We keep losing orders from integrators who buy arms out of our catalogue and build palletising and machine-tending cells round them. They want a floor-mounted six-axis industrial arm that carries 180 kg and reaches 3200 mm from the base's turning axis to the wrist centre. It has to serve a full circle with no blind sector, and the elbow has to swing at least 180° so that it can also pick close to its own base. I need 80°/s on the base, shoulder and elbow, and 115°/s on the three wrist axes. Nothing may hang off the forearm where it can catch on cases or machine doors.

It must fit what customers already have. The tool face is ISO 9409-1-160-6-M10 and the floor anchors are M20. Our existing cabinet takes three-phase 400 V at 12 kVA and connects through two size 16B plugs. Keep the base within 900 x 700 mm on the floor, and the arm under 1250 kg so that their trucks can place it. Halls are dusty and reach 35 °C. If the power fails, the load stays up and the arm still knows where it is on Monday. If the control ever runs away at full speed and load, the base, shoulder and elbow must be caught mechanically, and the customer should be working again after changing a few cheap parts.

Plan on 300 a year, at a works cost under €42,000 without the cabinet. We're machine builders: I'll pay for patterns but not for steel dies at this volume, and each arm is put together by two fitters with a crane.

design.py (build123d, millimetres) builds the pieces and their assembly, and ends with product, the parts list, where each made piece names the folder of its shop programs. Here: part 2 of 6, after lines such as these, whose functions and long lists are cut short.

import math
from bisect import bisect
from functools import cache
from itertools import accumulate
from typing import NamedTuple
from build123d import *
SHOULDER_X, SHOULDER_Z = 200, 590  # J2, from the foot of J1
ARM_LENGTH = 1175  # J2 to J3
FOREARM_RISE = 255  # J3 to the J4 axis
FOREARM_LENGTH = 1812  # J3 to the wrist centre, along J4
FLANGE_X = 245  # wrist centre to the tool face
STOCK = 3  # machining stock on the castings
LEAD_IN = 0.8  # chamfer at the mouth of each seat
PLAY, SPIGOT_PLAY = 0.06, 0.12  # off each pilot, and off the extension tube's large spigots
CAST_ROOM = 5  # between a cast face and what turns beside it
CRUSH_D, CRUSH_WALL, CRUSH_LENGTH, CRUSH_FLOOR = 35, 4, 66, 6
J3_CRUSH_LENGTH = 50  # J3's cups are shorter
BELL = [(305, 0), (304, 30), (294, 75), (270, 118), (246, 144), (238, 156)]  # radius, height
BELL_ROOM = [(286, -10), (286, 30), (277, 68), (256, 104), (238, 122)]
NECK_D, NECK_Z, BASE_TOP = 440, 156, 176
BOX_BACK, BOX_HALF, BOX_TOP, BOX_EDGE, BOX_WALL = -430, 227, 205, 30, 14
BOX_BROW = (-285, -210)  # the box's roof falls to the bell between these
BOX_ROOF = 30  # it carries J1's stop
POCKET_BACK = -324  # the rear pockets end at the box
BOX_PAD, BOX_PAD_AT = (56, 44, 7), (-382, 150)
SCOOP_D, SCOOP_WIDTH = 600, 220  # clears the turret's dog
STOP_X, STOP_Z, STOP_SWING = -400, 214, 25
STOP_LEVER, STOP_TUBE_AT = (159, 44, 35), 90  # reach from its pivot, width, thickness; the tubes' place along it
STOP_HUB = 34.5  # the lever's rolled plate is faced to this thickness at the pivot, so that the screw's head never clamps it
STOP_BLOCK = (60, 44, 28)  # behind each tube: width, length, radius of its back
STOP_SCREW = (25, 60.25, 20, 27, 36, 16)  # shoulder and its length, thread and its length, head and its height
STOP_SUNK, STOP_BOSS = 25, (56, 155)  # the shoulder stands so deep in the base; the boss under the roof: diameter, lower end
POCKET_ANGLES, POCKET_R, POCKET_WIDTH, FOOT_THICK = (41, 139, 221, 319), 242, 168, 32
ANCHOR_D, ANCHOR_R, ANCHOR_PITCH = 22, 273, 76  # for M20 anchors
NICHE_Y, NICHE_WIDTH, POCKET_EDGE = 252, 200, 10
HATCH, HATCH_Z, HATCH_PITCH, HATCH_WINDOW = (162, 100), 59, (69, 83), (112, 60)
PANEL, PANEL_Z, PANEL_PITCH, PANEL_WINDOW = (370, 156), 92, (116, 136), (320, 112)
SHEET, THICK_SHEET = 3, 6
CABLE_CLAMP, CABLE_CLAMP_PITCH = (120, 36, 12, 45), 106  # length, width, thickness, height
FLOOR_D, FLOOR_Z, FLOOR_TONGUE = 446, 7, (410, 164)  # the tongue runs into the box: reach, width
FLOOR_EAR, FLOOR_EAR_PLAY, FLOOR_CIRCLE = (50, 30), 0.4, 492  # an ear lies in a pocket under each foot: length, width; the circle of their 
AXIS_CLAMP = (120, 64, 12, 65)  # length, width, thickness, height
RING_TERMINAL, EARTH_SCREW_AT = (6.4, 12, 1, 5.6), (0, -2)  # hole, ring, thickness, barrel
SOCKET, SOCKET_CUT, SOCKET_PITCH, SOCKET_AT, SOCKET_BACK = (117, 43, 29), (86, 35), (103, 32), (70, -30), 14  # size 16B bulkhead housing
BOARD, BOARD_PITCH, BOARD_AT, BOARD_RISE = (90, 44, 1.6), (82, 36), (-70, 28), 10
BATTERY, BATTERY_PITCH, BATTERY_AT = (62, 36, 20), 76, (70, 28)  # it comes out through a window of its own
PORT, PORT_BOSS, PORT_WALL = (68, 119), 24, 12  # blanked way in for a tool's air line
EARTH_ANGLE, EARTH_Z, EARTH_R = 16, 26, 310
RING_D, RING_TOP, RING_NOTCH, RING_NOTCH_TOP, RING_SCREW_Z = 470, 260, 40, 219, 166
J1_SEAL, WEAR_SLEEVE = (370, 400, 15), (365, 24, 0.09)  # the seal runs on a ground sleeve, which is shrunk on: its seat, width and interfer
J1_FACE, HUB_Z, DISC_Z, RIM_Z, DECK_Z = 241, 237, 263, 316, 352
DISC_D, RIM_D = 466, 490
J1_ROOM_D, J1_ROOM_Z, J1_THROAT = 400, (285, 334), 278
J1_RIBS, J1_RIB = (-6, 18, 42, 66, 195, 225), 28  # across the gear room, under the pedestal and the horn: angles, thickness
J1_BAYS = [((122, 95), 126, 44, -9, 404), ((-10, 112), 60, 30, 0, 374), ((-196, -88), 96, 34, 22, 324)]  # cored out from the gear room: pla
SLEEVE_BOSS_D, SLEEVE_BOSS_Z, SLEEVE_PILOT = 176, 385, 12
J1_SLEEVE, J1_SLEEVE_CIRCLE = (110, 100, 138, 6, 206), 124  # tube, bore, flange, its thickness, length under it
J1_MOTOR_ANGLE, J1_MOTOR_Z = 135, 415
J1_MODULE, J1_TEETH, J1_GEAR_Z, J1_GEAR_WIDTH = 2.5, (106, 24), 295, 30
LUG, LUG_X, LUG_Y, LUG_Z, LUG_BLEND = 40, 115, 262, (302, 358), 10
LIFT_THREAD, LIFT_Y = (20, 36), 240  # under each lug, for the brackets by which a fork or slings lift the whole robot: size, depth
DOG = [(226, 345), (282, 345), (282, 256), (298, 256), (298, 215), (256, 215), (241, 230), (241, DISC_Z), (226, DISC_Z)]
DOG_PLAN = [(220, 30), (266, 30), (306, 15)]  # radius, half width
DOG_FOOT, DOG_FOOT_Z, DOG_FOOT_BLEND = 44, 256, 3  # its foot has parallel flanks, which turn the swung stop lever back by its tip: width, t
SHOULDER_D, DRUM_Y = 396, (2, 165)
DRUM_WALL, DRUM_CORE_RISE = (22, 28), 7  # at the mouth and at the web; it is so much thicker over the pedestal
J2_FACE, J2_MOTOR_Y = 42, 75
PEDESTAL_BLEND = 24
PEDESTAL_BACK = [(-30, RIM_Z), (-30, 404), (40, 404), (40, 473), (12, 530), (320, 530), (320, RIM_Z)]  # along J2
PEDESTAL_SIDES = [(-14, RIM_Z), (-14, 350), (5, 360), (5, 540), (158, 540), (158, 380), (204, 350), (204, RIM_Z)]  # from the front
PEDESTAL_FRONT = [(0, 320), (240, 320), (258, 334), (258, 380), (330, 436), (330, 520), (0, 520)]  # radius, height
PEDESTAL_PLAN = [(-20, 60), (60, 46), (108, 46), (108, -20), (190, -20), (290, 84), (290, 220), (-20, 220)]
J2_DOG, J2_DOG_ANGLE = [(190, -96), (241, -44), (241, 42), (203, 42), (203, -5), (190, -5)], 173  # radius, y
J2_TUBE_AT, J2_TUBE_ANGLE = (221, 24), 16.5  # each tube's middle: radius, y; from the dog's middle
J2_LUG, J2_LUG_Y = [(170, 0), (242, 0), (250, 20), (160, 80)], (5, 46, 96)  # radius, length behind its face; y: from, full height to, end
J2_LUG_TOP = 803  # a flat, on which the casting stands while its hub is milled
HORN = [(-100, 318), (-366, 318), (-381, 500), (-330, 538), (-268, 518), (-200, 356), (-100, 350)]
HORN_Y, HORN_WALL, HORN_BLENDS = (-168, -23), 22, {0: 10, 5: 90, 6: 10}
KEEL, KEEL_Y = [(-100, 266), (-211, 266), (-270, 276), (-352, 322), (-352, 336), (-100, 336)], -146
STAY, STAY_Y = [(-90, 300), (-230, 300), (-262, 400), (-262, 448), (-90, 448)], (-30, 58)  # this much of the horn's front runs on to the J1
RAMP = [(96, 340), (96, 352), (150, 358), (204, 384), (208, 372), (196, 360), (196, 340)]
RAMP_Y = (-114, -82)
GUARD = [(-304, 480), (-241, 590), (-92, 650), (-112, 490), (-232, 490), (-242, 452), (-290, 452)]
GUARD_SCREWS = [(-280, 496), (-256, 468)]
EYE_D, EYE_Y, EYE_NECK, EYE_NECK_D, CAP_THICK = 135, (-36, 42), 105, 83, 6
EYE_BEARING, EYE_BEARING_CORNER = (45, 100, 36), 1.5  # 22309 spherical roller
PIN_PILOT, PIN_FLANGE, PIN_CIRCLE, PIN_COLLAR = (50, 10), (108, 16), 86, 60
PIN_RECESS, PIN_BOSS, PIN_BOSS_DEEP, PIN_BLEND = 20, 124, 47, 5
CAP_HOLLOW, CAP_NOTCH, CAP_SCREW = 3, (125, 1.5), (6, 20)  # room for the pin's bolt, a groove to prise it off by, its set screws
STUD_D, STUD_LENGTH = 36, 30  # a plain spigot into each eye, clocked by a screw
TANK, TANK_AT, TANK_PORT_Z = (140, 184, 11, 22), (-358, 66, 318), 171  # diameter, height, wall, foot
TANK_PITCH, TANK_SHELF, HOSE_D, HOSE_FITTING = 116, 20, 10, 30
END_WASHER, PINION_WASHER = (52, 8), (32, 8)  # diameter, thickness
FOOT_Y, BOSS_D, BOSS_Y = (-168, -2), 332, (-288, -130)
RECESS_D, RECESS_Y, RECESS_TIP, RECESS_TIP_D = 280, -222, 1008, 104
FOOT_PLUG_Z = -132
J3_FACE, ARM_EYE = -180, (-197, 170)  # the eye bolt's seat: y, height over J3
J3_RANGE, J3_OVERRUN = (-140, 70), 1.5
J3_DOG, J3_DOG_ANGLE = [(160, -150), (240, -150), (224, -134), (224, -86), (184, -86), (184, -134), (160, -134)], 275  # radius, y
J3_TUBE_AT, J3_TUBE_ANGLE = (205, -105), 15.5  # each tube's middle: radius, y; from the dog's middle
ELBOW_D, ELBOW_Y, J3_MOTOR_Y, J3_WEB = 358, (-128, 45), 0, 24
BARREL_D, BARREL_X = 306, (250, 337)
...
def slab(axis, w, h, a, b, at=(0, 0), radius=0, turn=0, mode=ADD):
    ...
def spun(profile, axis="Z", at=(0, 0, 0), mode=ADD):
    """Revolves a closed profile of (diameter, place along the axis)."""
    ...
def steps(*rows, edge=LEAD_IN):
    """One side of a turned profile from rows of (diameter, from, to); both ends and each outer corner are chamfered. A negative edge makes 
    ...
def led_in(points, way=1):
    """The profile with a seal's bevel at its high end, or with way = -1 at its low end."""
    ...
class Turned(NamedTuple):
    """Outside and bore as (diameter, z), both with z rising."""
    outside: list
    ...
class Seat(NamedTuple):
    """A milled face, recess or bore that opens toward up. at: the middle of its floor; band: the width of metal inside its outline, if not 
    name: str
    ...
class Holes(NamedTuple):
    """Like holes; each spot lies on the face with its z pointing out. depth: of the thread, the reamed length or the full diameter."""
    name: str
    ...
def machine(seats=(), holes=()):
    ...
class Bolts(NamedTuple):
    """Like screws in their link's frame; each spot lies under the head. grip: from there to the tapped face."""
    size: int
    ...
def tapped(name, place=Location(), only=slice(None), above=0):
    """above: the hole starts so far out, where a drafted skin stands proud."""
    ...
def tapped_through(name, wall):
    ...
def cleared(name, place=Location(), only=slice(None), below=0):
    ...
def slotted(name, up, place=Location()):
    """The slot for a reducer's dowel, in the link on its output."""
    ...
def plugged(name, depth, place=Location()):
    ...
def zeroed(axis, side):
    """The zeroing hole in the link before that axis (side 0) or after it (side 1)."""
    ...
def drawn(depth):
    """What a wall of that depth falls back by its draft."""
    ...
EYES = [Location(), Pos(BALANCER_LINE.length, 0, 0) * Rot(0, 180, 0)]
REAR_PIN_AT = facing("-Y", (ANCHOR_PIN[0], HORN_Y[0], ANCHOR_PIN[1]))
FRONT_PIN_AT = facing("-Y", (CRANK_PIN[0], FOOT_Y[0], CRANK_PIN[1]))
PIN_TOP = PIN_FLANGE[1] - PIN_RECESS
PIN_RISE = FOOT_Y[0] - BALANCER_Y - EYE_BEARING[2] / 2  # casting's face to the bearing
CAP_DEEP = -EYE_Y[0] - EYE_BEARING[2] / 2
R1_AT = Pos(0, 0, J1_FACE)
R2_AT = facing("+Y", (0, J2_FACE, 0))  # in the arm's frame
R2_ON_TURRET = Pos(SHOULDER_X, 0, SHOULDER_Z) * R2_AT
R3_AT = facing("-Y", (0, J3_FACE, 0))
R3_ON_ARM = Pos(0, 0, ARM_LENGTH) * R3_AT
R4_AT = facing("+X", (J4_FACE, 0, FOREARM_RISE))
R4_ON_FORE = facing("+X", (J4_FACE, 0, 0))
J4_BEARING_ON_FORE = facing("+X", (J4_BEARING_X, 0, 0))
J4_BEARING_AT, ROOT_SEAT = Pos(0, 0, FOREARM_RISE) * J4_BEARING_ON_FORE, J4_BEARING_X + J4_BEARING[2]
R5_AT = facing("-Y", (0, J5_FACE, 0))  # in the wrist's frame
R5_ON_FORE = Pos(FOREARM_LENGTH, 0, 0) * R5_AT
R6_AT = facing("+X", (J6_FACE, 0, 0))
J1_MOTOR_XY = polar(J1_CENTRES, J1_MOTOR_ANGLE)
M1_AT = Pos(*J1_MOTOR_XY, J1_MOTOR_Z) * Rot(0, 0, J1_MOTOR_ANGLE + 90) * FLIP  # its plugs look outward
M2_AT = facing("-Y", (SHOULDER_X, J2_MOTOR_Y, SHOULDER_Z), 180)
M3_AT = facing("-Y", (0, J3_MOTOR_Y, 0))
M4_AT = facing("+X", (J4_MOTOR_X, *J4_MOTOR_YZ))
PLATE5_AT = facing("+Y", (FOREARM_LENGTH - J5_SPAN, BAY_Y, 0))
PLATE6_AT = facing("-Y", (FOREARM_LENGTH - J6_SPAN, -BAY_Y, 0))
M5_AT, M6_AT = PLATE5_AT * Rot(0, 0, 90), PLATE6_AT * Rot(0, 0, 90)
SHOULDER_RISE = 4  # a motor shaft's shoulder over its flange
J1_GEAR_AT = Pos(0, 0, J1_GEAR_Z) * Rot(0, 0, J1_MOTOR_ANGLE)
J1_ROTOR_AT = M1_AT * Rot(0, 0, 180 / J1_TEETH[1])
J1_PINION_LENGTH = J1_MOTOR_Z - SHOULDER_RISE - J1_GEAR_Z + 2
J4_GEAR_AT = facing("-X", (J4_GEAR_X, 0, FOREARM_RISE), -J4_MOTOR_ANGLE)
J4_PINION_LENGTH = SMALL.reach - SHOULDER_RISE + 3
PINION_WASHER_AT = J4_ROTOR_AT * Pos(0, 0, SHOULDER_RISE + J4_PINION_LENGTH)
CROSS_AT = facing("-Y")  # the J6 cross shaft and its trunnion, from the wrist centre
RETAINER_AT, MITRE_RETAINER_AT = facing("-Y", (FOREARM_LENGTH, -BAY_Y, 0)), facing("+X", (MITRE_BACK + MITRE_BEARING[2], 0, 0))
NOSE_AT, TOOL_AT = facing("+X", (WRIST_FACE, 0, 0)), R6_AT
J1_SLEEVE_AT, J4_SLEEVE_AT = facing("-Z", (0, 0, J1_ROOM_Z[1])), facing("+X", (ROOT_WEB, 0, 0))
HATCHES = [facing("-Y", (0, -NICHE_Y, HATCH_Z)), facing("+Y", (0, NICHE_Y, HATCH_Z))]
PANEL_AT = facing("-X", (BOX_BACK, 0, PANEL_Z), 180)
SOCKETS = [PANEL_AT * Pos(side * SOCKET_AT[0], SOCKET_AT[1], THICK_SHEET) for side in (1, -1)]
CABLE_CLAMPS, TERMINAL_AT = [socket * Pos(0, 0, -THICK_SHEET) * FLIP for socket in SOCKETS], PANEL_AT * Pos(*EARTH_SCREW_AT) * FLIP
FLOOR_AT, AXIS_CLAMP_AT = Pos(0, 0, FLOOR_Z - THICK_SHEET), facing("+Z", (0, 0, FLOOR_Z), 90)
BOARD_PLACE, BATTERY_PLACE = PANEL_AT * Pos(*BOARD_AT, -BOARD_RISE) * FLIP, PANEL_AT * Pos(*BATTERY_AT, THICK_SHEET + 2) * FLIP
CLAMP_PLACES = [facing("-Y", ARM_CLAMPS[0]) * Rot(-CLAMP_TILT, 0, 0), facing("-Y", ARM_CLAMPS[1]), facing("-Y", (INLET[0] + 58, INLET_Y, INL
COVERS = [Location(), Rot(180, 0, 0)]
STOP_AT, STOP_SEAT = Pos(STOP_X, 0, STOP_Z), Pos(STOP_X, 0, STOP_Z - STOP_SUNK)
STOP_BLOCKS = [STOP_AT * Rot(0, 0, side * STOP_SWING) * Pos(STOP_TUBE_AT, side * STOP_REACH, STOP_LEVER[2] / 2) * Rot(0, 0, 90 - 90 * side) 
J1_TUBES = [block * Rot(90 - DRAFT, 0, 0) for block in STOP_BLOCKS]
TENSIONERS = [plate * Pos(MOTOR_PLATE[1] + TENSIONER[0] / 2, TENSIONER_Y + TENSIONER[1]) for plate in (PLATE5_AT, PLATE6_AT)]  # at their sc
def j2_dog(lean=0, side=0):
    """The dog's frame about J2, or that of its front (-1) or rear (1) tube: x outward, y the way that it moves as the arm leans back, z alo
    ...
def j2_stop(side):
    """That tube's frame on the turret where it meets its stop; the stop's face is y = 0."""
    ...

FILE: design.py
J2_TUBES = [j2_dog(0, side) * facing(up, (J2_TUBE_AT[0], -side * CRUSH_LENGTH / 2, -J2_TUBE_AT[1])) for side, up in ((-1, "-Y"), (1, "+Y"))]


def j3_dog(turn=0, side=0):
    """The dog's frame about J3, or that of its rear (-1) or front (1) tube: x outward, y forward, z along -y."""
    return facing("-Y", turn=J3_DOG_ANGLE + turn + side * J3_TUBE_ANGLE)


def j3_stop(side):
    """That tube's frame on the elbow housing where it meets its stop; the stop's face is y = 0."""
    return j3_dog(J3_RANGE[side > 0] + side * J3_OVERRUN, side) * Pos(0, side * J3_CRUSH_LENGTH / 2)


J3_TUBES = [Pos(0, 0, ARM_LENGTH) * j3_dog(0, side) * facing(up, (J3_TUBE_AT[0], -side * J3_CRUSH_LENGTH / 2, -J3_TUBE_AT[1])) for side, up in ((-1, "-Y"), (1, "+Y"))]


def corners(place, pitch, z=0):
    return [place * Pos(u * pitch[0] / 2, v * pitch[1] / 2, z) for u in (-1, 1) for v in (-1, 1)]


def case_bolts(unit, place, length, behind=False):
    size, circle, angles = unit.case_bolts
    spots = flipped(ring(place, circle, angles, -unit.flange[2])) if behind else ring(place, circle, angles, -unit.flange[1])
    return Bolts(size, length, unit.flange[2] - unit.flange[1], spots)


def carrier_bolts(unit, place, length, grip, behind=False):
    size, circles = unit.carrier_bolts
    spots = [s for circle, angles in circles for s in ring(place, circle, angles, -grip if behind else grip)]
    return Bolts(size, length, grip, flipped(spots) if behind else spots)


def motor_bolts(motor, length, *places):
    return Bolts(motor.bolt, length, motor.flange, flipped([s for place in places for s in ring(place, motor.circle, evenly(4, 45), -motor.flange)]))


def pin_screws(place):
    return Bolts(10, 30, PIN_FLANGE[1], ring(place, PIN_CIRCLE, evenly(10), PIN_TOP))


def tube_screws(places):
    return Bolts(8, 20, CRUSH_FLOOR, [place * Pos(0, 0, CRUSH_FLOOR) for place in places])


def clamp_screws(*places):
    return Bolts(6, 12, 3, [place * Pos(side * CLAMP_PITCH / 2, 0, 3) for place in places for side in (-1, 1)])


def leg_screws(clamp, *places):
    high = clamp[3]
    return Bolts(5, high + 5, high, [place * Pos(side * CABLE_CLAMP_PITCH / 2, 0, high) for place in places for side in (-1, 1)])


def side_height(x):
    """Half the fork's height at x: it is waisted between its round ends."""
    return SIDE_R - SIDE_WAIST * (1 - ((2 * x - SIDE_REAR - FOREARM_LENGTH) / (FOREARM_LENGTH - SIDE_REAR)) ** 2)


MOTOR_PLATE_HOLES = [(x, side * MOTOR_PLATE_SCREWS[2]) for x in MOTOR_PLATE_SCREWS[:2] for side in (-1, 1)]
HATCH_HOLES = [(u * HATCH_PITCH[0], v * HATCH_PITCH[1] / 2) for u in (-1, 0, 1) for v in (-1, 1)]
PANEL_HOLES = [(u * PANEL_PITCH[0], v * PANEL_PITCH[1] / 2) for u in (-1.5, -0.5, 0.5, 1.5) for v in (-1, 1)]
COVER_SEAT = 0.4  # the countersunk heads lie so far under the fork's skin
J3_GRIP = 28

BOLTS = {
    # base
    "J1 case bolt": case_bolts(R1, R1_AT, 45),
    "Ring screw": Bolts(6, 25, (RING_D - NECK_D) / 2 + 0.3, [radial(RING_D / 2 + 0.3, a + 10, RING_SCREW_Z) for a in R1.case_bolts[2]], "ISO7380"),
    "Hatch screw": Bolts(6, 12, SHEET, [h * Pos(*p, SHEET) for h in HATCHES for p in HATCH_HOLES], "ISO7380"),
    "Panel screw": Bolts(6, 16, THICK_SHEET, [PANEL_AT * Pos(*p, THICK_SHEET) for p in PANEL_HOLES], "ISO7380"),
    "Socket screw": Bolts(4, 10, 4, [s for place in SOCKETS for s in corners(place, SOCKET_PITCH, 4)]),
    "Board screw": Bolts(3, 6, BOARD[2], corners(BOARD_PLACE, BOARD_PITCH, BOARD[2])),
    "Cable clamp screw": leg_screws(CABLE_CLAMP, *CABLE_CLAMPS),
    "Axis clamp screw": leg_screws(AXIS_CLAMP, AXIS_CLAMP_AT),
    "Floor screw": Bolts(6, 16, THICK_SHEET, flipped(ring(FLOOR_AT, FLOOR_CIRCLE, POCKET_ANGLES)), "ISO10642"),
    "Earth screw": Bolts(6, 8, RING_TERMINAL[2] + TOOTHED_WASHER[2], [TERMINAL_AT * Pos(0, 0, RING_TERMINAL[2] + TOOTHED_WASHER[2])]),
    "Battery screw": Bolts(4, 8, 2, flipped([BATTERY_PLACE * Pos(side * BATTERY_PITCH / 2, 0) for side in (-1, 1)])),
    "Earth bolt": Bolts(16, 20, 0, [radial(EARTH_R, EARTH_ANGLE, EARTH_Z)]),
    "J1 stop screw": tube_screws(J1_TUBES),
    # turret
    "J1 output bolt": carrier_bolts(R1, R1_AT, 130, R1.length + 3, behind=True),
    "J1 gear bolt": Bolts(8, 30, 18, ring(J1_GEAR_AT, J1_HUB[2], evenly(6), 18)),
    "J1 sleeve screw": Bolts(6, 16, J1_SLEEVE[3], ring(J1_SLEEVE_AT, J1_SLEEVE_CIRCLE, evenly(4), J1_SLEEVE[3]), "ISO7380"),
    "J1 motor bolt": motor_bolts(LARGE, 40, M1_AT),
    "J1 pinion bolt": Bolts(12, 40, J1_PINION_LENGTH + SHOULDER_RISE + END_WASHER[1] - LARGE.reach, [J1_ROTOR_AT * Pos(0, 0, SHOULDER_RISE + J1_PINION_LENGTH + END_WASHER[1])]),
    "J2 output bolt": carrier_bolts(R2, R2_ON_TURRET, 60, J2_MOTOR_Y - J2_FACE),
    "J2 motor bolt": motor_bolts(HEAVY, 40, M2_AT),
    "J2 input bolt": Bolts(12, 35, INPUT_WEB - HEAVY.reach, [M2_AT * Pos(0, 0, INPUT_WEB)]),
    "Guard screw": Bolts(8, 20, THICK_SHEET, [facing("+Y", (x, HORN_Y[1] + THICK_SHEET, z)) for x, z in GUARD_SCREWS]),
    "Rear pin bolt": Bolts(12, 30, END_WASHER[1] + 0.5, [REAR_PIN_AT * Pos(0, 0, PIN_RISE + EYE_BEARING[2] + END_WASHER[1])]),
    "Rear pin screw": pin_screws(REAR_PIN_AT),
    "Tank bolt": Bolts(10, 40, TANK[3], corners(Pos(TANK_AT), (TANK_PITCH, TANK_PITCH), TANK[3])),
    # balancer
    "Eye screw": Bolts(8, 40, (EYE_NECK_D - STUD_D) / 2, [eye * facing("+Y", (EYE_NECK - STUD_LENGTH / 2, EYE_NECK_D / 2, 0)) for eye in EYES], "ISO7380"),
    "Cap set screw": Bolts(*CAP_SCREW, 0, [eye * facing(up, (0, EYE_Y[0] + CAP_DEEP / 2, WAY[up][2] * EYE_D / 2)) for eye in EYES for up in ("+Z", "-Z")], "ISO4026"),
    # lower arm
    "J2 case bolt": case_bolts(R2, R2_AT, 55),
    "Front pin bolt": Bolts(12, 30, END_WASHER[1] + 0.5, [FRONT_PIN_AT * Pos(0, 0, PIN_RISE + EYE_BEARING[2] + END_WASHER[1])]),
    "Front pin screw": pin_screws(FRONT_PIN_AT),
    "J2 stop screw": tube_screws(J2_TUBES),
    "J3 stop screw with thread lock": tube_screws(J3_TUBES),
    "Arm clamp screw": clamp_screws(*CLAMP_PLACES[:2]),
    "J3 output bolt": carrier_bolts(R3, R3_ON_ARM, 50, J3_GRIP),
    # elbow
    "J3 case bolt": case_bolts(R3, R3_AT, 55),
    "J3 motor bolt": motor_bolts(HEAVY, 40, M3_AT),
    "J3 input bolt": Bolts(12, 35, INPUT_WEB - HEAVY.reach, [M3_AT * Pos(0, 0, INPUT_WEB)]),
    "J4 case bolt": case_bolts(R4, R4_AT, 35),
    "J4 barrel bolt": Bolts(10, 40, J4_BEARING[2] - J4_BEARING_SINK[1], ring(J4_BEARING_AT, J4_BEARING_CIRCLES[1], evenly(12), J4_BEARING[2] - J4_BEARING_SINK[1])),
    "J4 gear bolt": Bolts(6, 25, 14, ring(J4_GEAR_AT, J4_HUB[2], evenly(6), 14)),
    "J4 motor bolt": motor_bolts(SMALL, 25, M4_AT),
    "J4 pinion bolt": Bolts(8, 25, SHOULDER_RISE + J4_PINION_LENGTH + PINION_WASHER[1] - SMALL.reach, [PINION_WASHER_AT * Pos(0, 0, PINION_WASHER[1])], "ISO10642"),
    "Elbow clamp screw": clamp_screws(CLAMP_PLACES[2]),
    # forearm
    "J4 output bolt": carrier_bolts(R4, R4_ON_FORE, 80, ROOT_WEB - J4_FACE + WASHER[10][2]),
    "J4 bearing bolt": Bolts(10, 50, ROOT_WEB - ROOT_SEAT + WASHER[10][2], ring(J4_BEARING_ON_FORE, J4_BEARING_CIRCLES[0], evenly(12), ROOT_WEB - J4_BEARING_X + WASHER[10][2])),
    "J4 sleeve screw": Bolts(5, 16, J4_SLEEVE[3], ring(J4_SLEEVE_AT, J4_SLEEVE_CIRCLE, evenly(4, 45), J4_SLEEVE[3])),
    "Tube root bolt": Bolts(10, 35, TUBE_FLANGE + WASHER[10][2], ring(facing("+X", (ROOT_X[1], 0, 0)), TUBE_CIRCLES[0], evenly(12, 15), TUBE_FLANGE + WASHER[10][2])),
    "Tube front bolt": Bolts(12, 45, TUBE_WEB + WASHER[12][2], ring(facing("-X", (TUBE_END, 0, 0)), TUBE_CIRCLES[1], evenly(10, 18), TUBE_WEB + WASHER[12][2])),
    "J5 case bolt": case_bolts(R5, R5_ON_FORE, 30, behind=True),
    "Retainer screw": Bolts(6, 20, RETAINER[2], ring(RETAINER_AT, RETAINER_CIRCLE, evenly(6, 30), RETAINER[2])),
    "Wrist motor bolt": motor_bolts(SMALL, 22, M5_AT, M6_AT),
    "Motor plate bolt": Bolts(8, 25, MOTOR_PLATE[3] + WASHER[8][2], [place * Pos(*p, MOTOR_PLATE[3] + WASHER[8][2]) for place in (PLATE5_AT, PLATE6_AT) for p in MOTOR_PLATE_HOLES]),
    "Tensioner screw": Bolts(8, 20, THICK_SHEET, [place * Pos(0, 0, THICK_SHEET) for place in TENSIONERS]),
    "Cover screw": Bolts(6, 20, 0, [c * facing(up, (x, -COVER_SCREW_Y, WAY[up][2] * (side_height(x) - COVER_SEAT))) for c in COVERS for x in COVER_LUGS for up in ("+Z", "-Z")], "ISO10642"),
    # wrist
    "J5 output bolt": carrier_bolts(R5, R5_AT, 80, R5.length - 10, behind=True),
    "Trunnion bolt": Bolts(6, 50, TRUNNION_Y[1] - TRUNNION_Y[0] - 6, ring(CROSS_AT, TRUNNION_CIRCLE, evenly(6, 30), TRUNNION_Y[1] - 6)),
    "Mitre retainer screw": Bolts(5, 12, MITRE_RETAINER[2], ring(MITRE_RETAINER_AT, MITRE_RETAINER_CIRCLE, evenly(6, 30), MITRE_RETAINER[2])),
    "J6 case bolt": case_bolts(R6, R6_AT, 35),
    "Nose screw": Bolts(6, 65, NOSE_END - WRIST_FACE, ring(NOSE_AT, NOSE_CIRCLE, evenly(8), NOSE_END - WRIST_FACE)),
    "J6 output bolt": carrier_bolts(R6, R6_AT, 25, FLANGE_X - J6_FACE - TOOL_RECESS[1] - 11),
}

# Each dowel's middle lies in its joint face
DOWELS = {name: place * Rot(0, 0, unit.dowel[1]) * Pos(unit.dowel[0] / 2, 0) for name, unit, place in
          [("J1 dowel", R1, R1_AT), ("J2 dowel", R2, R2_ON_TURRET), ("J3 dowel", R3, R3_ON_ARM), ("J4 dowel", R4, R4_ON_FORE), ("J5 dowel", R5, R5_AT), ("J6 dowel", R6, R6_AT)]}
DOWELS["Root dowel"] = ring(facing("-X", (ROOT_X[1], 0, 0)), TUBE_CIRCLES[0], [97.5])[0]
DOWELS["Fork dowel"] = ring(facing("+X", (TUBE_END, 0, 0)), TUBE_CIRCLES[1], [0])[0]

# New grease goes in at one end of each reducer and drives the old out at the other; but for J2's outlet and J4's inlet
GREASE_ANGLE = 270
J1_CARRIER_BACK = BOLTS["J1 output bolt"].grip
PLUGS = {"J1 inlet": ("turret", Pos(-40, -150, DECK_Z)), "J1 outlet": ("turret", ring(R1_AT, R1.grease, [GREASE_ANGLE], -J1_CARRIER_BACK)[0] * FLIP),
         "J2 inlet": ("turret", ring(R2_ON_TURRET, R2.grease, [GREASE_ANGLE], J2_MOTOR_Y - J2_FACE)[0]), "J2 outlet": ("lower arm", facing("-Y", (0, FOOT_Y[0], FOOT_PLUG_Z))),
         "J3 inlet": ("elbow", facing("+Y", (-J3_PLUG_X, J3_MOTOR_Y, 0))), "J3 outlet": ("lower arm", ring(R3_ON_ARM, R3.grease, [GREASE_ANGLE], J3_FACE - RECESS_Y)[0]),
         "J4 inlet": ("elbow", Pos(*J4_PLUG, FOREARM_RISE + BARREL_D / 2 + 2)), "J4 outlet": ("elbow", J4_BEARING_AT * radial(BARREL_D / 2, -40, -SEAL_RING[1] - 6)),
         "Wrist inlet": ("wrist", facing("-Z", (0, -20, -HUB_D / 2))), "Wrist outlet": ("wrist", Pos(0, -20, HUB_D / 2))}

# Two holes, one on each side of a joint's seam, lie in line at its zero (lower arm upright, forearm level), where a gauge's two pins drop into both
ZEROS = {"J1": (radial(RING_D / 2 + 1, 90, RING_NOTCH_TOP + 16), radial(DISC_D / 2, 90, DISC_Z + 26)),
         "J2": (facing("-Y", (SHOULDER_X, J2_FACE + 14, SHOULDER_Z)) * radial(SHOULDER_D / 2, 143, 0), facing("-Y") * radial(SHOULDER_D / 2, 143, 22)),
         "J3": (R3_ON_ARM * radial(BOSS_D / 2, 189, 20), R3_AT * radial(ELBOW_D / 2, 189, -120)),
         "J4": (J4_BEARING_AT * radial(BARREL_D / 2, -15, -14), J4_BEARING_ON_FORE * radial(BARREL_D / 2, -15, J4_BEARING[2] + 10)),
         "J5": (facing("-Y", (FOREARM_LENGTH, (TINE_Y + BAY_Y) / 2, 0)) * radial(SIDE_R, 55, 0), facing("-Y", (0, HUB_HALF - 12, 0)) * radial(HUB_D / 2, 55, 0)),
         "J6": (radial(NOSE_D / 2, 22.5, 42), radial(TOOL_D / 2, 22.5, 18))}
PORT_AT = facing("-Y", (PORT[0], -NICHE_Y, PORT[1]))


# ---------------------------------------------------------------- Base
def bell(points, mode=ADD):
    """Revolves a curved flank of (radius, height) about J1."""
    with BuildSketch(Plane.XZ, mode=Mode.PRIVATE) as flank:
        with BuildLine():
            Spline(*points)
            Polyline(points[-1], (0, points[-1][1]), (0, points[0][1]), points[0])
        make_face()
    revolve(flank.sketch, Axis.Z, mode=mode)


def base_hollows(grown):
    """The four anchor pockets and the two niches, or with a wall round them."""
    foot, top = -20 if grown else FOOT_THICK, 240
    with BuildPart() as pockets:
        for angle in POCKET_ANGLES:
            drafted(240, POCKET_WIDTH + 2 * grown, foot, top, polar(POCKET_R - grown + 120, angle), 22 + grown, angle, pocket=True)
        prism("Y", [(POCKET_BACK - grown, foot), (POCKET_BACK - grown - drawn(top - foot), top), (500, top), (500, foot)], -500, 500, mode=KEEP)
    add(pockets.part, mode=CUT)
    for side in (-1, 1):
        slab("Z", NICHE_WIDTH + 2 * grown, 120, -20, top, at=(0, side * (NICHE_Y + 60 - (grown + 3 if grown else -STOCK))), radius=10 + grown, mode=CUT)

@cache
def base_room():
    with BuildPart() as room:
        bell(BELL_ROOM)
        slab("Z", -BOX_BACK - 100, 2 * (BOX_HALF - BOX_WALL - 2), -10, BELL_ROOM[-1][1] + 4, at=((BOX_BACK - 100) / 2 + BOX_WALL, 0), radius=16)
        slab("Z", BOX_BROW[0] - BOX_BACK - 2 * BOX_WALL - 12, 2 * (BOX_HALF - BOX_WALL) - 22, 0, BOX_TOP - BOX_ROOF, at=((BOX_BACK + BOX_BROW[0]) / 2 - 4, 0), radius=16)
        rod("Z", STOP_BOSS[0], STOP_BOSS[1], BOX_TOP, at=(STOP_X, 0), mode=CUT, edge=6)
        base_hollows(BOX_WALL)
        rod("Z", R1.body - 2 * STOCK, 0, BASE_TOP + 10)
        slab("X", *PANEL_WINDOW, BOX_BACK - 10, BOX_BACK + 30, at=(0, PANEL_Z), radius=12)
        slab("Y", *HATCH_WINDOW, -NICHE_Y - 10, NICHE_Y + 10, at=(0, HATCH_Z), radius=12)
        rod("Y", 14, PORT_WALL - NICHE_Y, -200, at=PORT)
    return room.part


def stop_block():
    """Stands on the box behind a crush tube, which sits on the origin and points along -y."""
    (wide, long, back), low = STOP_BLOCK, BOX_TOP - 5 - STOP_Z - STOP_LEVER[2] / 2
    with BuildPart() as block:
        drafted(wide, long, low, CRUSH_D / 2 + 3, (0, long / 2 - drawn(-low)))
        fillet(block.edges().group_by(Axis.Z)[-1].sort_by(Axis.Y)[-1], back)
        fillet([e for e in block.edges() if abs(e.center().X) > wide / 4 and e.center().Z > low + 1 and e.center().Y > 1], 6)
    return block.part


@cache
def base_casting():
    with BuildPart() as base:
        prism("Y", [(BOX_BACK - STOCK, -STOCK), (BOX_BACK - STOCK, BOX_TOP), (BOX_BROW[0], BOX_TOP), (BOX_BROW[1], NECK_Z - 4), (-150, NECK_Z - 24), (-150, -STOCK)], -BOX_HALF, BOX_HALF)
        prism("X", [(side * (BOX_HALF - drawn(z + STOCK)), z) for side, z in ((-1, -STOCK), (1, -STOCK), (1, BOX_TOP), (-1, BOX_TOP))], BOX_BACK - STOCK, 0, mode=KEEP)
        fillet(base.edges().filter_by(Axis.Y).filter_by_position(Axis.X, BOX_BROW[0] - 1, BOX_BROW[1] + 1), 70)
        fillet([e for e in base.edges() if abs(e.center().Y) > BOX_HALF - 5 and e.center().Z > NECK_Z - 20], BOX_EDGE)
        fillet(base.edges().filter_by(Axis.Y).group_by(Axis.X)[0].sort_by(Axis.Z)[-1], 12)
        drafted(SCOOP_D, SCOOP_WIDTH, NECK_Z + 2, BOX_TOP + 1, radius=20, pocket=True, mode=CUT)
        drafted(RING_D + 12, RING_D + 12, NECK_Z + 2, BOX_TOP + 1, radius=RING_D, pocket=True, mode=CUT)
        for side in (-1, 1):
            drafted(*BOX_PAD[:2], BOX_TOP - 5, BOX_TOP + BOX_PAD[2], (BOX_PAD_AT[0], side * BOX_PAD_AT[1]), 6)
        drafted(44, SCOOP_WIDTH - 40, BOX_TOP - 5, BOX_TOP + BOX_PAD[2], (-SCOOP_D / 2 - 26, 0), 6)
        drafted(STOP_LEVER[1] + 4, STOP_LEVER[1] + 4, BOX_TOP - 5, STOP_Z + STOCK, (STOP_X, 0), STOP_LEVER[1])
        add([place * stop_block() for place in STOP_BLOCKS])
        bell([(BELL[0][0], -STOCK), *BELL[1:-1], (BELL[-1][0], NECK_Z + STOCK)])
        drafted(NECK_D + 2 * STOCK, NECK_D + 2 * STOCK, NECK_Z, BASE_TOP + STOCK, radius=NECK_D)
        with Locations(radial(EARTH_R - 16, EARTH_ANGLE, EARTH_Z)):
            Cylinder(16, 16, align=UPWARD)
        base_hollows(0)
        flank = base.faces().filter_by(GeomType.REVOLUTION).sort_by(SortBy.AREA)[-1].edges().filter_by(GeomType.BSPLINE)
        fillet([e for e in flank if e.center().Z > FOOT_THICK + 1 and e.center().X > -NICHE_WIDTH / 2 - 5 and abs(e.center().Y) > NICHE_WIDTH / 2], POCKET_EDGE)
        fillet([e for e in base.edges() if abs(e.center().X - POCKET_BACK) < 5 and abs(e.center().Y) > BOX_HALF - BOX_EDGE and e.center().Z > FOOT_THICK + 1], POCKET_EDGE)
        rod("Y", PORT_BOSS, -NICHE_Y - STOCK, 2 * PORT_WALL - NICHE_Y, at=PORT)
        add(base_room(), mode=CUT)
    return base.part


ANCHORS = [Rot(0, 0, a) * Pos(ANCHOR_R, side * ANCHOR_PITCH / 2, FOOT_THICK) for a in POCKET_ANGLES for side in (-1, 1)]
FLOOR_EARS = [(polar((FLOOR_CIRCLE + FLOOR_EAR[1] - FLOOR_EAR[0]) / 2, angle), angle) for angle in POCKET_ANGLES]
BASE_SEATS = [
    Seat("sole under the bell", "-Z", (0, 0, 0), 2 * BELL[0][0] + 14, STOCK, band=92),
    Seat("sole under the box", "-Z", ((BOX_BACK - 150) / 2, 0, 0), (-BOX_BACK - 140, 2 * BOX_HALF + 8, 10), STOCK),
    *(Seat("pocket for the floor's ear", "-Z", (*at, FLOOR_Z), (*(size + FLOOR_EAR_PLAY for size in FLOOR_EAR), (FLOOR_EAR[1] + FLOOR_EAR_PLAY) / 2), FLOOR_Z, fit="bore", turn=-angle) for at, angle in FLOOR_EARS),
    Seat("reducer face", "+Z", (0, 0, BASE_TOP), NECK_D + 12, STOCK, band=42),
    Seat("neck for the ring", "+Z", (0, 0, NECK_Z), NECK_D - PLAY + 44, BASE_TOP - NECK_Z, band=22, fit="spigot"),
    Seat("reducer pilot", "+Z", (0, 0, BASE_TOP - 38), R1.body, 38, band=STOCK + 1, fit="bore"),
    Seat("stop lever seat", "+Z", tuple(STOP_AT.position), STOP_LEVER[1] + 8, STOCK),
    Seat("stop screw's shoulder", "+Z", tuple(STOP_SEAT.position), STOP_SCREW[0], STOP_SUNK, fit="bore"),
    *(Seat("half of the panel face", up, (BOX_BACK - 11, 0, BOX_TOP / 2 - WAY[up][2]), (22, 2 * BOX_HALF + 24, 10), BOX_TOP / 2 + 2, band=STOCK + 1) for up in ("-Z", "+Z")),
    *(Seat("half of the hatch face", up, (0, side * (NICHE_Y + 11), NECK_Z / 2 - WAY[up][2]), (NICHE_WIDTH - 4, 22, 10), NECK_Z / 2 + 2, band=STOCK + 1) for up in ("-Z", "+Z") for side in (-1, 1)),
]
BASE_HOLES = [tapped("J1 case bolt"), tapped("Ring screw"), tapped("Hatch screw"), tapped("Panel screw"), tapped_through("Earth bolt", EARTH_R - BELL_ROOM[0][0]), Holes("air port", [PORT_AT], 10, PORT_WALL + 3, "tap", 1),
              Holes("anchor", ANCHORS, ANCHOR_D, FOOT_THICK + 1), Holes("stop screw", [STOP_SEAT], STOP_SCREW[2], STOP_SEAT.position.Z - STOP_BOSS[1] + 6, "tap", PITCH[STOP_SCREW[2]]), tapped("J1 stop screw"), tapped("Floor screw")]


def make_base():
    with BuildPart() as base:
        add(base_casting())
        machine(BASE_SEATS, BASE_HOLES)
    return base.part


@cache
def ring_casting():
    low, high = NECK_Z - STOCK, RING_TOP + STOCK
    with BuildPart() as casting:
        spun([(RING_D, low), (RING_D + 2.4, RING_NOTCH_TOP), (RING_D, high), (J1_SEAL[1] - 2 * STOCK, high), (J1_SEAL[1] - 2 * STOCK - 1, RING_TOP - J1_SEAL[2] + STOCK), (R1.body - 2 * STOCK, RING_TOP - J1_SEAL[2] + STOCK),
              (R1.body - 2 * STOCK - 1, RING_NOTCH_TOP), (NECK_D - 2 * STOCK - 2.4, RING_NOTCH_TOP), (NECK_D - 2 * STOCK, low)])
        notch = outline([(-RING_NOTCH / 2 - 4, low - 8), (-RING_NOTCH / 2 + 1, RING_NOTCH_TOP - 1), (RING_NOTCH / 2 - 1, RING_NOTCH_TOP - 1), (RING_NOTCH / 2 + 4, low - 8)], 4)
        tooth_gap = Solid.extrude(across("X", NECK_D / 2 - 10) * notch.face(), (40, 0, 0))
        add([tooth_gap.moved(Rot(0, 0, a)) for a in R1.case_bolts[2]], mode=CUT)  # a window over each case bolt
    return casting.part


RING_SEATS = [
    Seat("feet", "-Z", (0, 0, NECK_Z), RING_D + 6, STOCK, band=26),
    Seat("skirt", "-Z", (0, 0, RING_NOTCH_TOP - 4), NECK_D + 0.2, RING_NOTCH_TOP - 4 - NECK_Z, band=STOCK + 3, fit="bore"),
    Seat("top", "+Z", (0, 0, RING_TOP), RING_D + 4, STOCK, band=44),
    Seat("seal bore", "+Z", (0, 0, RING_TOP - J1_SEAL[2]), J1_SEAL[1], J1_SEAL[2], band=14, fit="bore"),
    Seat("pilot on the reducer", "+Z", (0, 0, RING_NOTCH_TOP - 1), R1.body + 0.1, RING_TOP - J1_SEAL[2] - RING_NOTCH_TOP + 1, band=STOCK + 2, fit="bore"),
]
RING_HOLES = [cleared("Ring screw", below=-1), zeroed("J1", 0)]


def make_j1_ring():
    with BuildPart() as j1_ring:
        add(ring_casting())
        machine(RING_SEATS, RING_HOLES)
    return j1_ring.part


def flat(edge, thick, holes, cutouts=(), taps=()):
    """A laser-cut plate on z = 0; holes: (x, y, d)."""
    with BuildPart() as plate:
        with BuildSketch():
            add(edge)
            for cutout in cutouts:
                add(cutout, mode=CUT)
            for x, y, d in holes:
                with Locations((x, y)):
                    Circle(d / 2, mode=CUT)
        extrude(amount=thick)
        machine(holes=taps)
    return plate.part


def through_taps(name, spots, size, thick):
    return Holes(name, [Pos(s.position.X, s.position.Y, thick) for s in spots], size, thick + 2 * PITCH[size], "tap", PITCH[size])


STOP_LEVER_HOLES = [Holes("pivot", [Pos(0, 0, STOP_LEVER[2])], STOP_SCREW[0], STOP_LEVER[2], "ream")]
STOP_LEVER_SEATS = [Seat("face under the screw's head", "+Z", (0, 0, STOP_HUB), STOP_LEVER[1] + 8, STOP_LEVER[2] - STOP_HUB)]


def stop_lever_blank():
    long, wide, thick = STOP_LEVER
    return flat(oblong(wide, wide, wide / 2) + outline(both_sides([(0, wide / 2), (long, wide / 2)]), blends={1: 3, 2: 3}), thick, [], taps=STOP_LEVER_HOLES)


def make_stop_lever():
    with BuildPart() as lever:
        add(stop_lever_blank())
        machine(STOP_LEVER_SEATS)
    return lever.part


def crush_shape(length):
    return Turned(steps((CRUSH_D, 0, length), edge=0.5), [(CLEARANCE[8], 0), (CLEARANCE[8], CRUSH_FLOOR), (CRUSH_D - 2 * CRUSH_WALL, CRUSH_FLOOR), (CRUSH_D - 2 * CRUSH_WALL, length)])


CRUSH_SHAPE, J3_CRUSH_SHAPE = crush_shape(CRUSH_LENGTH), crush_shape(J3_CRUSH_LENGTH)


def make_crush_tube():
    return turned(CRUSH_SHAPE)


def make_j3_crush_tube():
    return turned(J3_CRUSH_SHAPE)


def make_hatch():
    return flat(oblong(*HATCH, 6), SHEET, [(*p, CLEARANCE[6]) for p in HATCH_HOLES])


FLOOR_HOLES = [cleared("Floor screw", FLOOR_AT)._replace(sink=SUNK_HEAD[6]), through_taps("Axis clamp screw", BOLTS["Axis clamp screw"].spots, BOLTS["Axis clamp screw"].size, THICK_SHEET)]


def make_floor_plate():
    reach, wide = FLOOR_TONGUE
    with BuildSketch() as edge:
        Circle(FLOOR_D / 2)
        add(oblong(reach, wide, 12, (-reach / 2, 0)))
        for at, angle in FLOOR_EARS:
            add(oblong(2 * FLOOR_EAR[0], FLOOR_EAR[1], FLOOR_EAR[1], Vector(at) - polar(FLOOR_EAR[0] / 2, angle), angle))
        fillet([v for v in edge.vertices() if abs(Vector(v).length - FLOOR_D / 2) < 0.01 and abs(v.Y) > 1], 3)
    return flat(edge.sketch, THICK_SHEET, [], taps=FLOOR_HOLES)


PANEL_TAPS = [through_taps(name, [PANEL_AT.inverse() * s for s in BOLTS[name].spots], BOLTS[name].size, THICK_SHEET) for name in ("Socket screw", "Board screw", "Battery screw", "Cable clamp screw", "Earth screw")]


def make_connector_panel():
    windows = [oblong(*SOCKET_CUT, 2, (side * SOCKET_AT[0], SOCKET_AT[1])) for side in (-1, 1)] + [oblong(BATTERY[0] + 1, BATTERY[1] + 1, 4, BATTERY_AT)]
    return flat(oblong(*PANEL, 6), THICK_SHEET, [(*p, CLEARANCE[6]) for p in PANEL_HOLES], windows, PANEL_TAPS)


def make_battery_board():
    return flat(oblong(*BOARD[:2]), BOARD[2], [(s.position.X, s.position.Y, 3.2) for s in corners(Location(), BOARD_PITCH)])


# ---------------------------------------------------------------- Turret
SHOULDER = (SHOULDER_X, SHOULDER_Z)
J1_WASHER_Z = BOLTS["J1 pinion bolt"].spots[0].position.Z
J1_SHAFT_END = [(END_WASHER[0], J1_WASHER_Z), (HEAD[12], J1_WASHER_Z - 12)]  # the washer and the bolt's head under the pinion: diameter, lower end


def pin_boss(place):
    x, y, z = place.position
    rod("Y", PIN_BOSS - 8, y - STOCK, y + 12, at=(x, z))
    rod("Y", PIN_BOSS, y + 12, y + PIN_BOSS_DEEP, at=(x, z))


def pin_core(place):
    x, y, z = place.position
    rod("Y", PIN_FLANGE[0] + 2 - 2 * STOCK, y - 10, y + PIN_RECESS - STOCK, at=(x, z), mode=CUT)


@cache
def horn():
    """The hollow bracket behind the deck that takes the balancer's thrust, on its keel."""
    with BuildPart() as bracket:
        prism("Y", HORN, HORN_Y[0] + 2, HORN_Y[1] + STOCK, radius=24, blends=HORN_BLENDS)
        fillet(bracket.faces().sort_by(Axis.Y)[0].edges(), 9)
        prism("Y", KEEL, KEEL_Y, HORN_Y[1], radius=6, blends={1: 120, 2: 120})
        prism("Y", [*HORN[1:-2], (-208, HORN[1][1])], HORN_Y[0] + HORN_WALL + 6, HORN_Y[1] + 10, radius=12, inset=HORN_WALL, mode=CUT)
        pin_boss(REAR_PIN_AT)
        for spot in GUARD_SCREWS:
            rod("Y", 34, HORN_Y[0] + 14, HORN_Y[1] + STOCK, at=spot)
        pin_core(REAR_PIN_AT)
    return bracket.part


def stay():
    with BuildPart() as wall:
        prism("Y", HORN, *STAY_Y, radius=24, blends=HORN_BLENDS)
        prism("Y", STAY, *STAY_Y, radius=10, mode=KEEP)
        fillet([e for e in wall.faces().sort_by(Axis.Y)[-1].edges() if e.center().Z > DECK_Z and e.center().X > STAY[2][0] + 22], 9)
    return wall.part


def tank_shelf():
    (x, y, z), half = TANK_AT, TANK[0] / 2 + 2
    with BuildPart() as shelf:
        prism("Z", [(x - half, y + half), (x + half, y + half), (-200, y + half / 2), (-200, HORN_Y[1] - 30), (HORN[1][0] + 30, HORN_Y[1] - 30), (x - half, y - half)], z - TANK_SHELF, z, radius=14)
    return shelf.part


def j2_lug():
    """Takes the front tube; it falls away toward the drum's far side."""
    near, full, far = J2_LUG_Y
    with BuildPart() as lug:
        extrude(j2_stop(-1) * Pos(0, 0, -far) * outline([(u, -v) for u, v in J2_LUG]), amount=far - near)
        spun([(0, near), (2 * J2_LUG[2][0] + 8, near), (2 * J2_LUG[2][0] + 8, full), (SHOULDER_D - 4, far), (0, far)], "Y", (SHOULDER_X, 0, SHOULDER_Z), KEEP)
        rod("Z", 2 * SHOULDER_D, J2_LUG_TOP, J2_LUG_TOP + 20, at=(SHOULDER_X, 0), mode=CUT)
    return lug.part


def j2_dog_way():
    """The room that the dog sweeps through the pedestal and the sleeve's boss; it ends at the rear stop."""
    r, y = J2_DOG[2]
    with BuildPart() as way:
        extrude(j2_stop(1) * Pos(0, 0, -y - 4) * outline([(100, 0), (300, 0), (300, -200), (100, -200)]), amount=110)
        rod("Y", 2 * (r + CAST_ROOM), -70, y + 4, at=SHOULDER, mode=KEEP)
    return way.part


@cache
def pedestal():
    """Stretched out with 180 kg it carries 18 kN m of bending and 19 kN m of twist, at 120 MPa."""
    with BuildPart() as neck:
        prism("Y", PEDESTAL_BACK, -20, 220, blends={2: PEDESTAL_BLEND, 3: 4 * PEDESTAL_BLEND})
        prism("X", PEDESTAL_SIDES, -40, 340, blends={2: PEDESTAL_BLEND / 2, 5: PEDESTAL_BLEND}, mode=KEEP)
        prism("Z", PEDESTAL_PLAN, RIM_Z, SHOULDER_Z, radius=PEDESTAL_BLEND / 2, mode=KEEP)
        revolve(Plane.XZ * outline(PEDESTAL_FRONT, blends={2: PEDESTAL_BLEND / 2, 3: PEDESTAL_BLEND}), Axis.Z, mode=KEEP)
    return neck.part


@cache
def gear_room():
    with BuildPart() as room:
        rod("Z", J1_ROOM_D, J1_ROOM_Z[1], J1_ROOM_Z[0], edge=10)
        for angle in J1_RIBS:
            slab("Z", 100, J1_RIB, J1_ROOM_Z[0] - 1, J1_ROOM_Z[1] + 1, at=polar(J1_THROAT / 2 + 54, angle), radius=8, turn=angle, mode=CUT)
        for at, long, wide, turn, top in J1_BAYS:
            slab("Z", long, wide, J1_ROOM_Z[0], top, at, wide, turn)
    return room.part


@cache
def turret_casting():
    with BuildPart() as turret:
        spun([(0, HUB_Z - STOCK), (WEAR_SLEEVE[0] + 2 * STOCK, HUB_Z - STOCK), (WEAR_SLEEVE[0] + 2 * STOCK, DISC_Z), (DISC_D - 2, DISC_Z), (DISC_D, RIM_Z), (RIM_D, RIM_Z), (RIM_D - 1, DECK_Z - 4), (RIM_D - 10, DECK_Z),
              (SLEEVE_BOSS_D + 14, DECK_Z), (SLEEVE_BOSS_D + 2, DECK_Z + 6), (SLEEVE_BOSS_D, SLEEVE_BOSS_Z - 2), (SLEEVE_BOSS_D - 4, SLEEVE_BOSS_Z), (0, SLEEVE_BOSS_Z)])
        for x in (-LUG_X, LUG_X):  # transport lugs
            for side in (-1, 1):
                slab("Z", LUG, 76, *LUG_Z, at=(x, side * (LUG_Y - 38)), radius=4)
        roots = turret.edges().filter_by_position(Axis.Z, RIM_Z + 12, DECK_Z - 12)
        fillet([e for e in roots if abs(e.center().Y) > LUG_X and math.hypot(e.center().X, e.center().Y) < RIM_D / 2 + 1], LUG_BLEND)
        slab("Z", LARGE.square + 4, LARGE.square + 4, RIM_Z + 2, J1_MOTOR_Z + STOCK, at=J1_MOTOR_XY, radius=24, turn=J1_MOTOR_ANGLE)
        with BuildPart():
            prism("Y", DOG, -RIM_D / 2, RIM_D / 2, radius=3)
            prism("Z", both_sides(DOG_PLAN), BASE_TOP, DECK_Z, blends={1: 20, 4: 20}, mode=KEEP)
            for side in (-1, 1):
                slab("X", DOG_FOOT, DOG_FOOT_Z - BASE_TOP, DOG_PLAN[0][0], DOG_PLAN[-1][0], at=(side * DOG_FOOT, (DOG_FOOT_Z + BASE_TOP) / 2), radius=DOG_FOOT_BLEND, mode=CUT)
        prism("Y", RAMP, *RAMP_Y, radius=2, blends={2: 120})
        add(horn())
        add(stay())
        add(tank_shelf())
        add(pedestal())
        add(j2_dog_way(), mode=CUT)
        rod("Y", SHOULDER_D, DRUM_Y[1], DRUM_Y[0] - STOCK, at=SHOULDER, edge=6)
        add(j2_lug())
        # the reducer's side of the drum, and the motor's
        spun([(0, -10), (R2.flange[0] + 8, -10), (R2.flange[0] + 6, J2_FACE - 4), (R2.body + 6, J2_FACE - 4), (R2.body, J2_FACE - 5 - STOCK), (0, J2_FACE - 5 - STOCK)], "Y", (SHOULDER_X, 0, SHOULDER_Z), CUT)
        mouth, root = (SHOULDER_D - 2 * wall for wall in DRUM_WALL)
        spun([(0, J2_MOTOR_Y + STOCK), (root - 20, J2_MOTOR_Y + STOCK), (root - 6, J2_MOTOR_Y + 6), (root, J2_MOTOR_Y + 13), (mouth, DRUM_Y[1] + 1), (0, DRUM_Y[1] + 1)], "Y", (SHOULDER_X, 0, SHOULDER_Z + DRUM_CORE_RISE), CUT)
        rod("Y", HEAVY.pilot - 2 * STOCK, 0, DRUM_Y[1], at=SHOULDER, mode=CUT)
        # the gear room under the deck
        add(gear_room(), mode=CUT)
        for d, end in J1_SHAFT_END:
            rod("Z", d + 2 * CAST_ROOM, end - CAST_ROOM, J1_ROOM_Z[0] + 5, at=J1_MOTOR_XY, mode=CUT, edge=3)
        rod("Z", J1_THROAT, HUB_Z - 10, J1_ROOM_Z[0] + 5, mode=CUT)
        rod("Z", J1_SLEEVE[2] + 4, J1_ROOM_Z[1] - STOCK, J1_ROOM_Z[1] + 2)
        rod("Z", J1_SLEEVE[0] - 2 * STOCK, J1_ROOM_Z[0], J1_MOTOR_Z, mode=CUT)
        rod("Z", LARGE.pilot - 2 * STOCK, J1_ROOM_Z[1] - 12, J1_MOTOR_Z + 10, at=J1_MOTOR_XY, mode=CUT)
    return turret.part


def pin_seats(place):
    x, y, z = place.position
    return [Seat("balancer pin face", "-Y", (x, y, z), PIN_BOSS, STOCK, band=22), Seat("balancer pin recess", "-Y", (x, y + PIN_RECESS, z), PIN_FLANGE[0] + 2, PIN_RECESS, band=20),
            Seat("balancer pin seat", "-Y", (x, y + PIN_RECESS, z), PIN_FLANGE[0], STOCK), Seat("balancer pin pilot", "-Y", (x, y + PIN_RECESS + PIN_PILOT[1] + 1, z), PIN_PILOT[0], PIN_PILOT[1] + 1, fit="bore")]


TURRET_SEATS = [
    Seat("hub face", "-Z", (0, 0, HUB_Z), J1_SEAL[0] + 12, STOCK, band=56),
    Seat("seat of the wear sleeve", "-Z", (0, 0, DISC_Z - 1), WEAR_SLEEVE[0] + 44, DISC_Z - 1 - HUB_Z, band=22, fit="spigot"),
    Seat("J1 output pilot", "-Z", (0, 0, J1_FACE), R1.carrier, J1_FACE - HUB_Z, band=34, fit="bore"),
    slotted("J1 dowel", "-Z"),
    Seat("sleeve face", "-Z", (0, 0, J1_ROOM_Z[1]), J1_SLEEVE[2] + 8, STOCK, band=24),
    Seat("sleeve bore", "-Z", (0, 0, J1_ROOM_Z[1] + SLEEVE_PILOT + 1), J1_SLEEVE[0], SLEEVE_PILOT + 1, band=STOCK + 1, fit="bore"),
    Seat("J1 motor face", "+Z", (*J1_MOTOR_XY, J1_MOTOR_Z), 194, STOCK, band=46),
    *(Seat("J1 motor corner", "+Z", tuple(s.position), 92, STOCK) for s in ring(Pos(*J1_MOTOR_XY, J1_MOTOR_Z), 170, (90, 180, 270))),
    Seat("J1 motor corner under the drum", "+Y", (J1_MOTOR_XY[0] + 103, J1_MOTOR_XY[1] - 48, J1_MOTOR_Z + 11), (60, 22, 10), 96),
    Seat("J1 motor pilot", "+Z", (*J1_MOTOR_XY, J1_MOTOR_Z - 8), LARGE.pilot, 8, band=STOCK + 1, fit="bore"),
    Seat("drum rim", "-Y", (SHOULDER_X, DRUM_Y[0], SHOULDER_Z), SHOULDER_D + 1, STOCK, band=20),
    Seat("J2 output face", "-Y", (SHOULDER_X, J2_FACE - 5, SHOULDER_Z), R2.body + 8, STOCK, band=114),
    Seat("J2 output pilot", "-Y", (SHOULDER_X, J2_FACE, SHOULDER_Z), R2.carrier, 5, band=96, fit="bore"),
    slotted("J2 dowel", "-Y"),
    Seat("J2 motor pilot", "-Y", (SHOULDER_X, J2_MOTOR_Y + 1, SHOULDER_Z), HEAVY.pilot, J2_MOTOR_Y + 1 - J2_FACE, band=STOCK + 1, fit="bore"),
    *pin_seats(REAR_PIN_AT),
    Seat("J2 motor face", "+Y", (SHOULDER_X, J2_MOTOR_Y, SHOULDER_Z), R2.carrier + 10, STOCK, band=100),
    Seat("J2 motor pilot", "+Y", (SHOULDER_X, J2_MOTOR_Y - 2, SHOULDER_Z), HEAVY.pilot, 2, band=STOCK + 1, fit="mouth"),
    Seat("guard face", "+Y", (-268, HORN_Y[1], 500), (120, 100, 10), STOCK),
]
TURRET_HOLES = [tapped("J1 output bolt"), tapped("J1 sleeve screw"), tapped("J1 motor bolt"), cleared("J2 output bolt"),
                tapped("J2 motor bolt"), tapped("Guard screw"), tapped("Rear pin screw"), plugged("J1 inlet", DECK_Z - J1_ROOM_Z[1] + 2), plugged("J2 inlet", J2_MOTOR_Y - J2_FACE + 2), zeroed("J1", 1), zeroed("J2", 0),
                tapped_through("Tank bolt", TANK_SHELF), Holes("lifting thread", flipped(corners(Pos(0, 0, LUG_Z[0]), (2 * LUG_X, 2 * LIFT_Y))), *LIFT_THREAD, "tap", PITCH[LIFT_THREAD[0]])]


def make_turret():
    with BuildPart() as turret:
        add(turret_casting())
        machine(TURRET_SEATS, TURRET_HOLES)
    return turret.part


def make_conduit_guard():
    """Keeps the conduit's swinging loop off the J1 motor and its plugs."""
    return flat(outline(GUARD, 4), THICK_SHEET, [(*p, CLEARANCE[8]) for p in GUARD_SCREWS])


def turned(shape, seats=(), holes=()):
    with BuildPart() as piece:
        spun(shape.profile())
        machine(seats, holes)
    return piece.part


def sleeve_shape(tube, bore, flange, thick, a, b):
    """A cable tube from a to b, with its flange on z = 0."""
    return Turned(led_in(steps((tube - PLAY, a, 0), (flange, 0, thick), *[(tube - PLAY, thick, b)] * (b > thick)), 1 if b > thick else -1), steps((bore, a, b), edge=-LEAD_IN))


J1_SLEEVE_SHAPE = sleeve_shape(*J1_SLEEVE[:4], -SLEEVE_PILOT, J1_SLEEVE[4])
J4_SLEEVE_SHAPE = sleeve_shape(*J4_SLEEVE[:4], -J4_SLEEVE[4], J4_SLEEVE[3])
J1_SLEEVE_HOLES, J4_SLEEVE_HOLES = [cleared("J1 sleeve screw", J1_SLEEVE_AT)], [cleared("J4 sleeve screw", J4_SLEEVE_AT)]


def make_j1_sleeve():
    return turned(J1_SLEEVE_SHAPE, holes=J1_SLEEVE_HOLES)


def make_j4_sleeve():
    return turned(J4_SLEEVE_SHAPE, holes=J4_SLEEVE_HOLES)


def gear_shape(module, teeth, width, hub, web):
    """A centre gear: a dished wheel that pilots on the reducer's hollow input."""
    tip = module * (teeth + 2)
    return Turned(steps((tip, 0, width), edge=0.5), steps((hub[3], 0, web), (tip - 14 * module, web, width), edge=-LEAD_IN))


def pinion_shape(module, teeth, width, shaft, length):
    return Turned(steps((module * (teeth - 3), 0, length - width), (module * (teeth + 2), length - width, length), edge=0.5), steps((shaft, 0, length), edge=-0.5))


J1_GEAR_SHAPE = gear_shape(J1_MODULE, J1_TEETH[0], J1_GEAR_WIDTH, J1_HUB, BOLTS["J1 gear bolt"].grip)
J4_GEAR_SHAPE = gear_shape(J4_MODULE, J4_TEETH[0], J4_GEAR_WIDTH, J4_HUB, BOLTS["J4 gear bolt"].grip)
J1_GEAR_HOLES, J4_GEAR_HOLES = [cleared("J1 gear bolt", J1_GEAR_AT)], [cleared("J4 gear bolt", J4_GEAR_AT)]
J1_PINION_WIDTH, J4_PINION_WIDTH = J1_GEAR_WIDTH + 4, J4_GEAR_WIDTH + 4
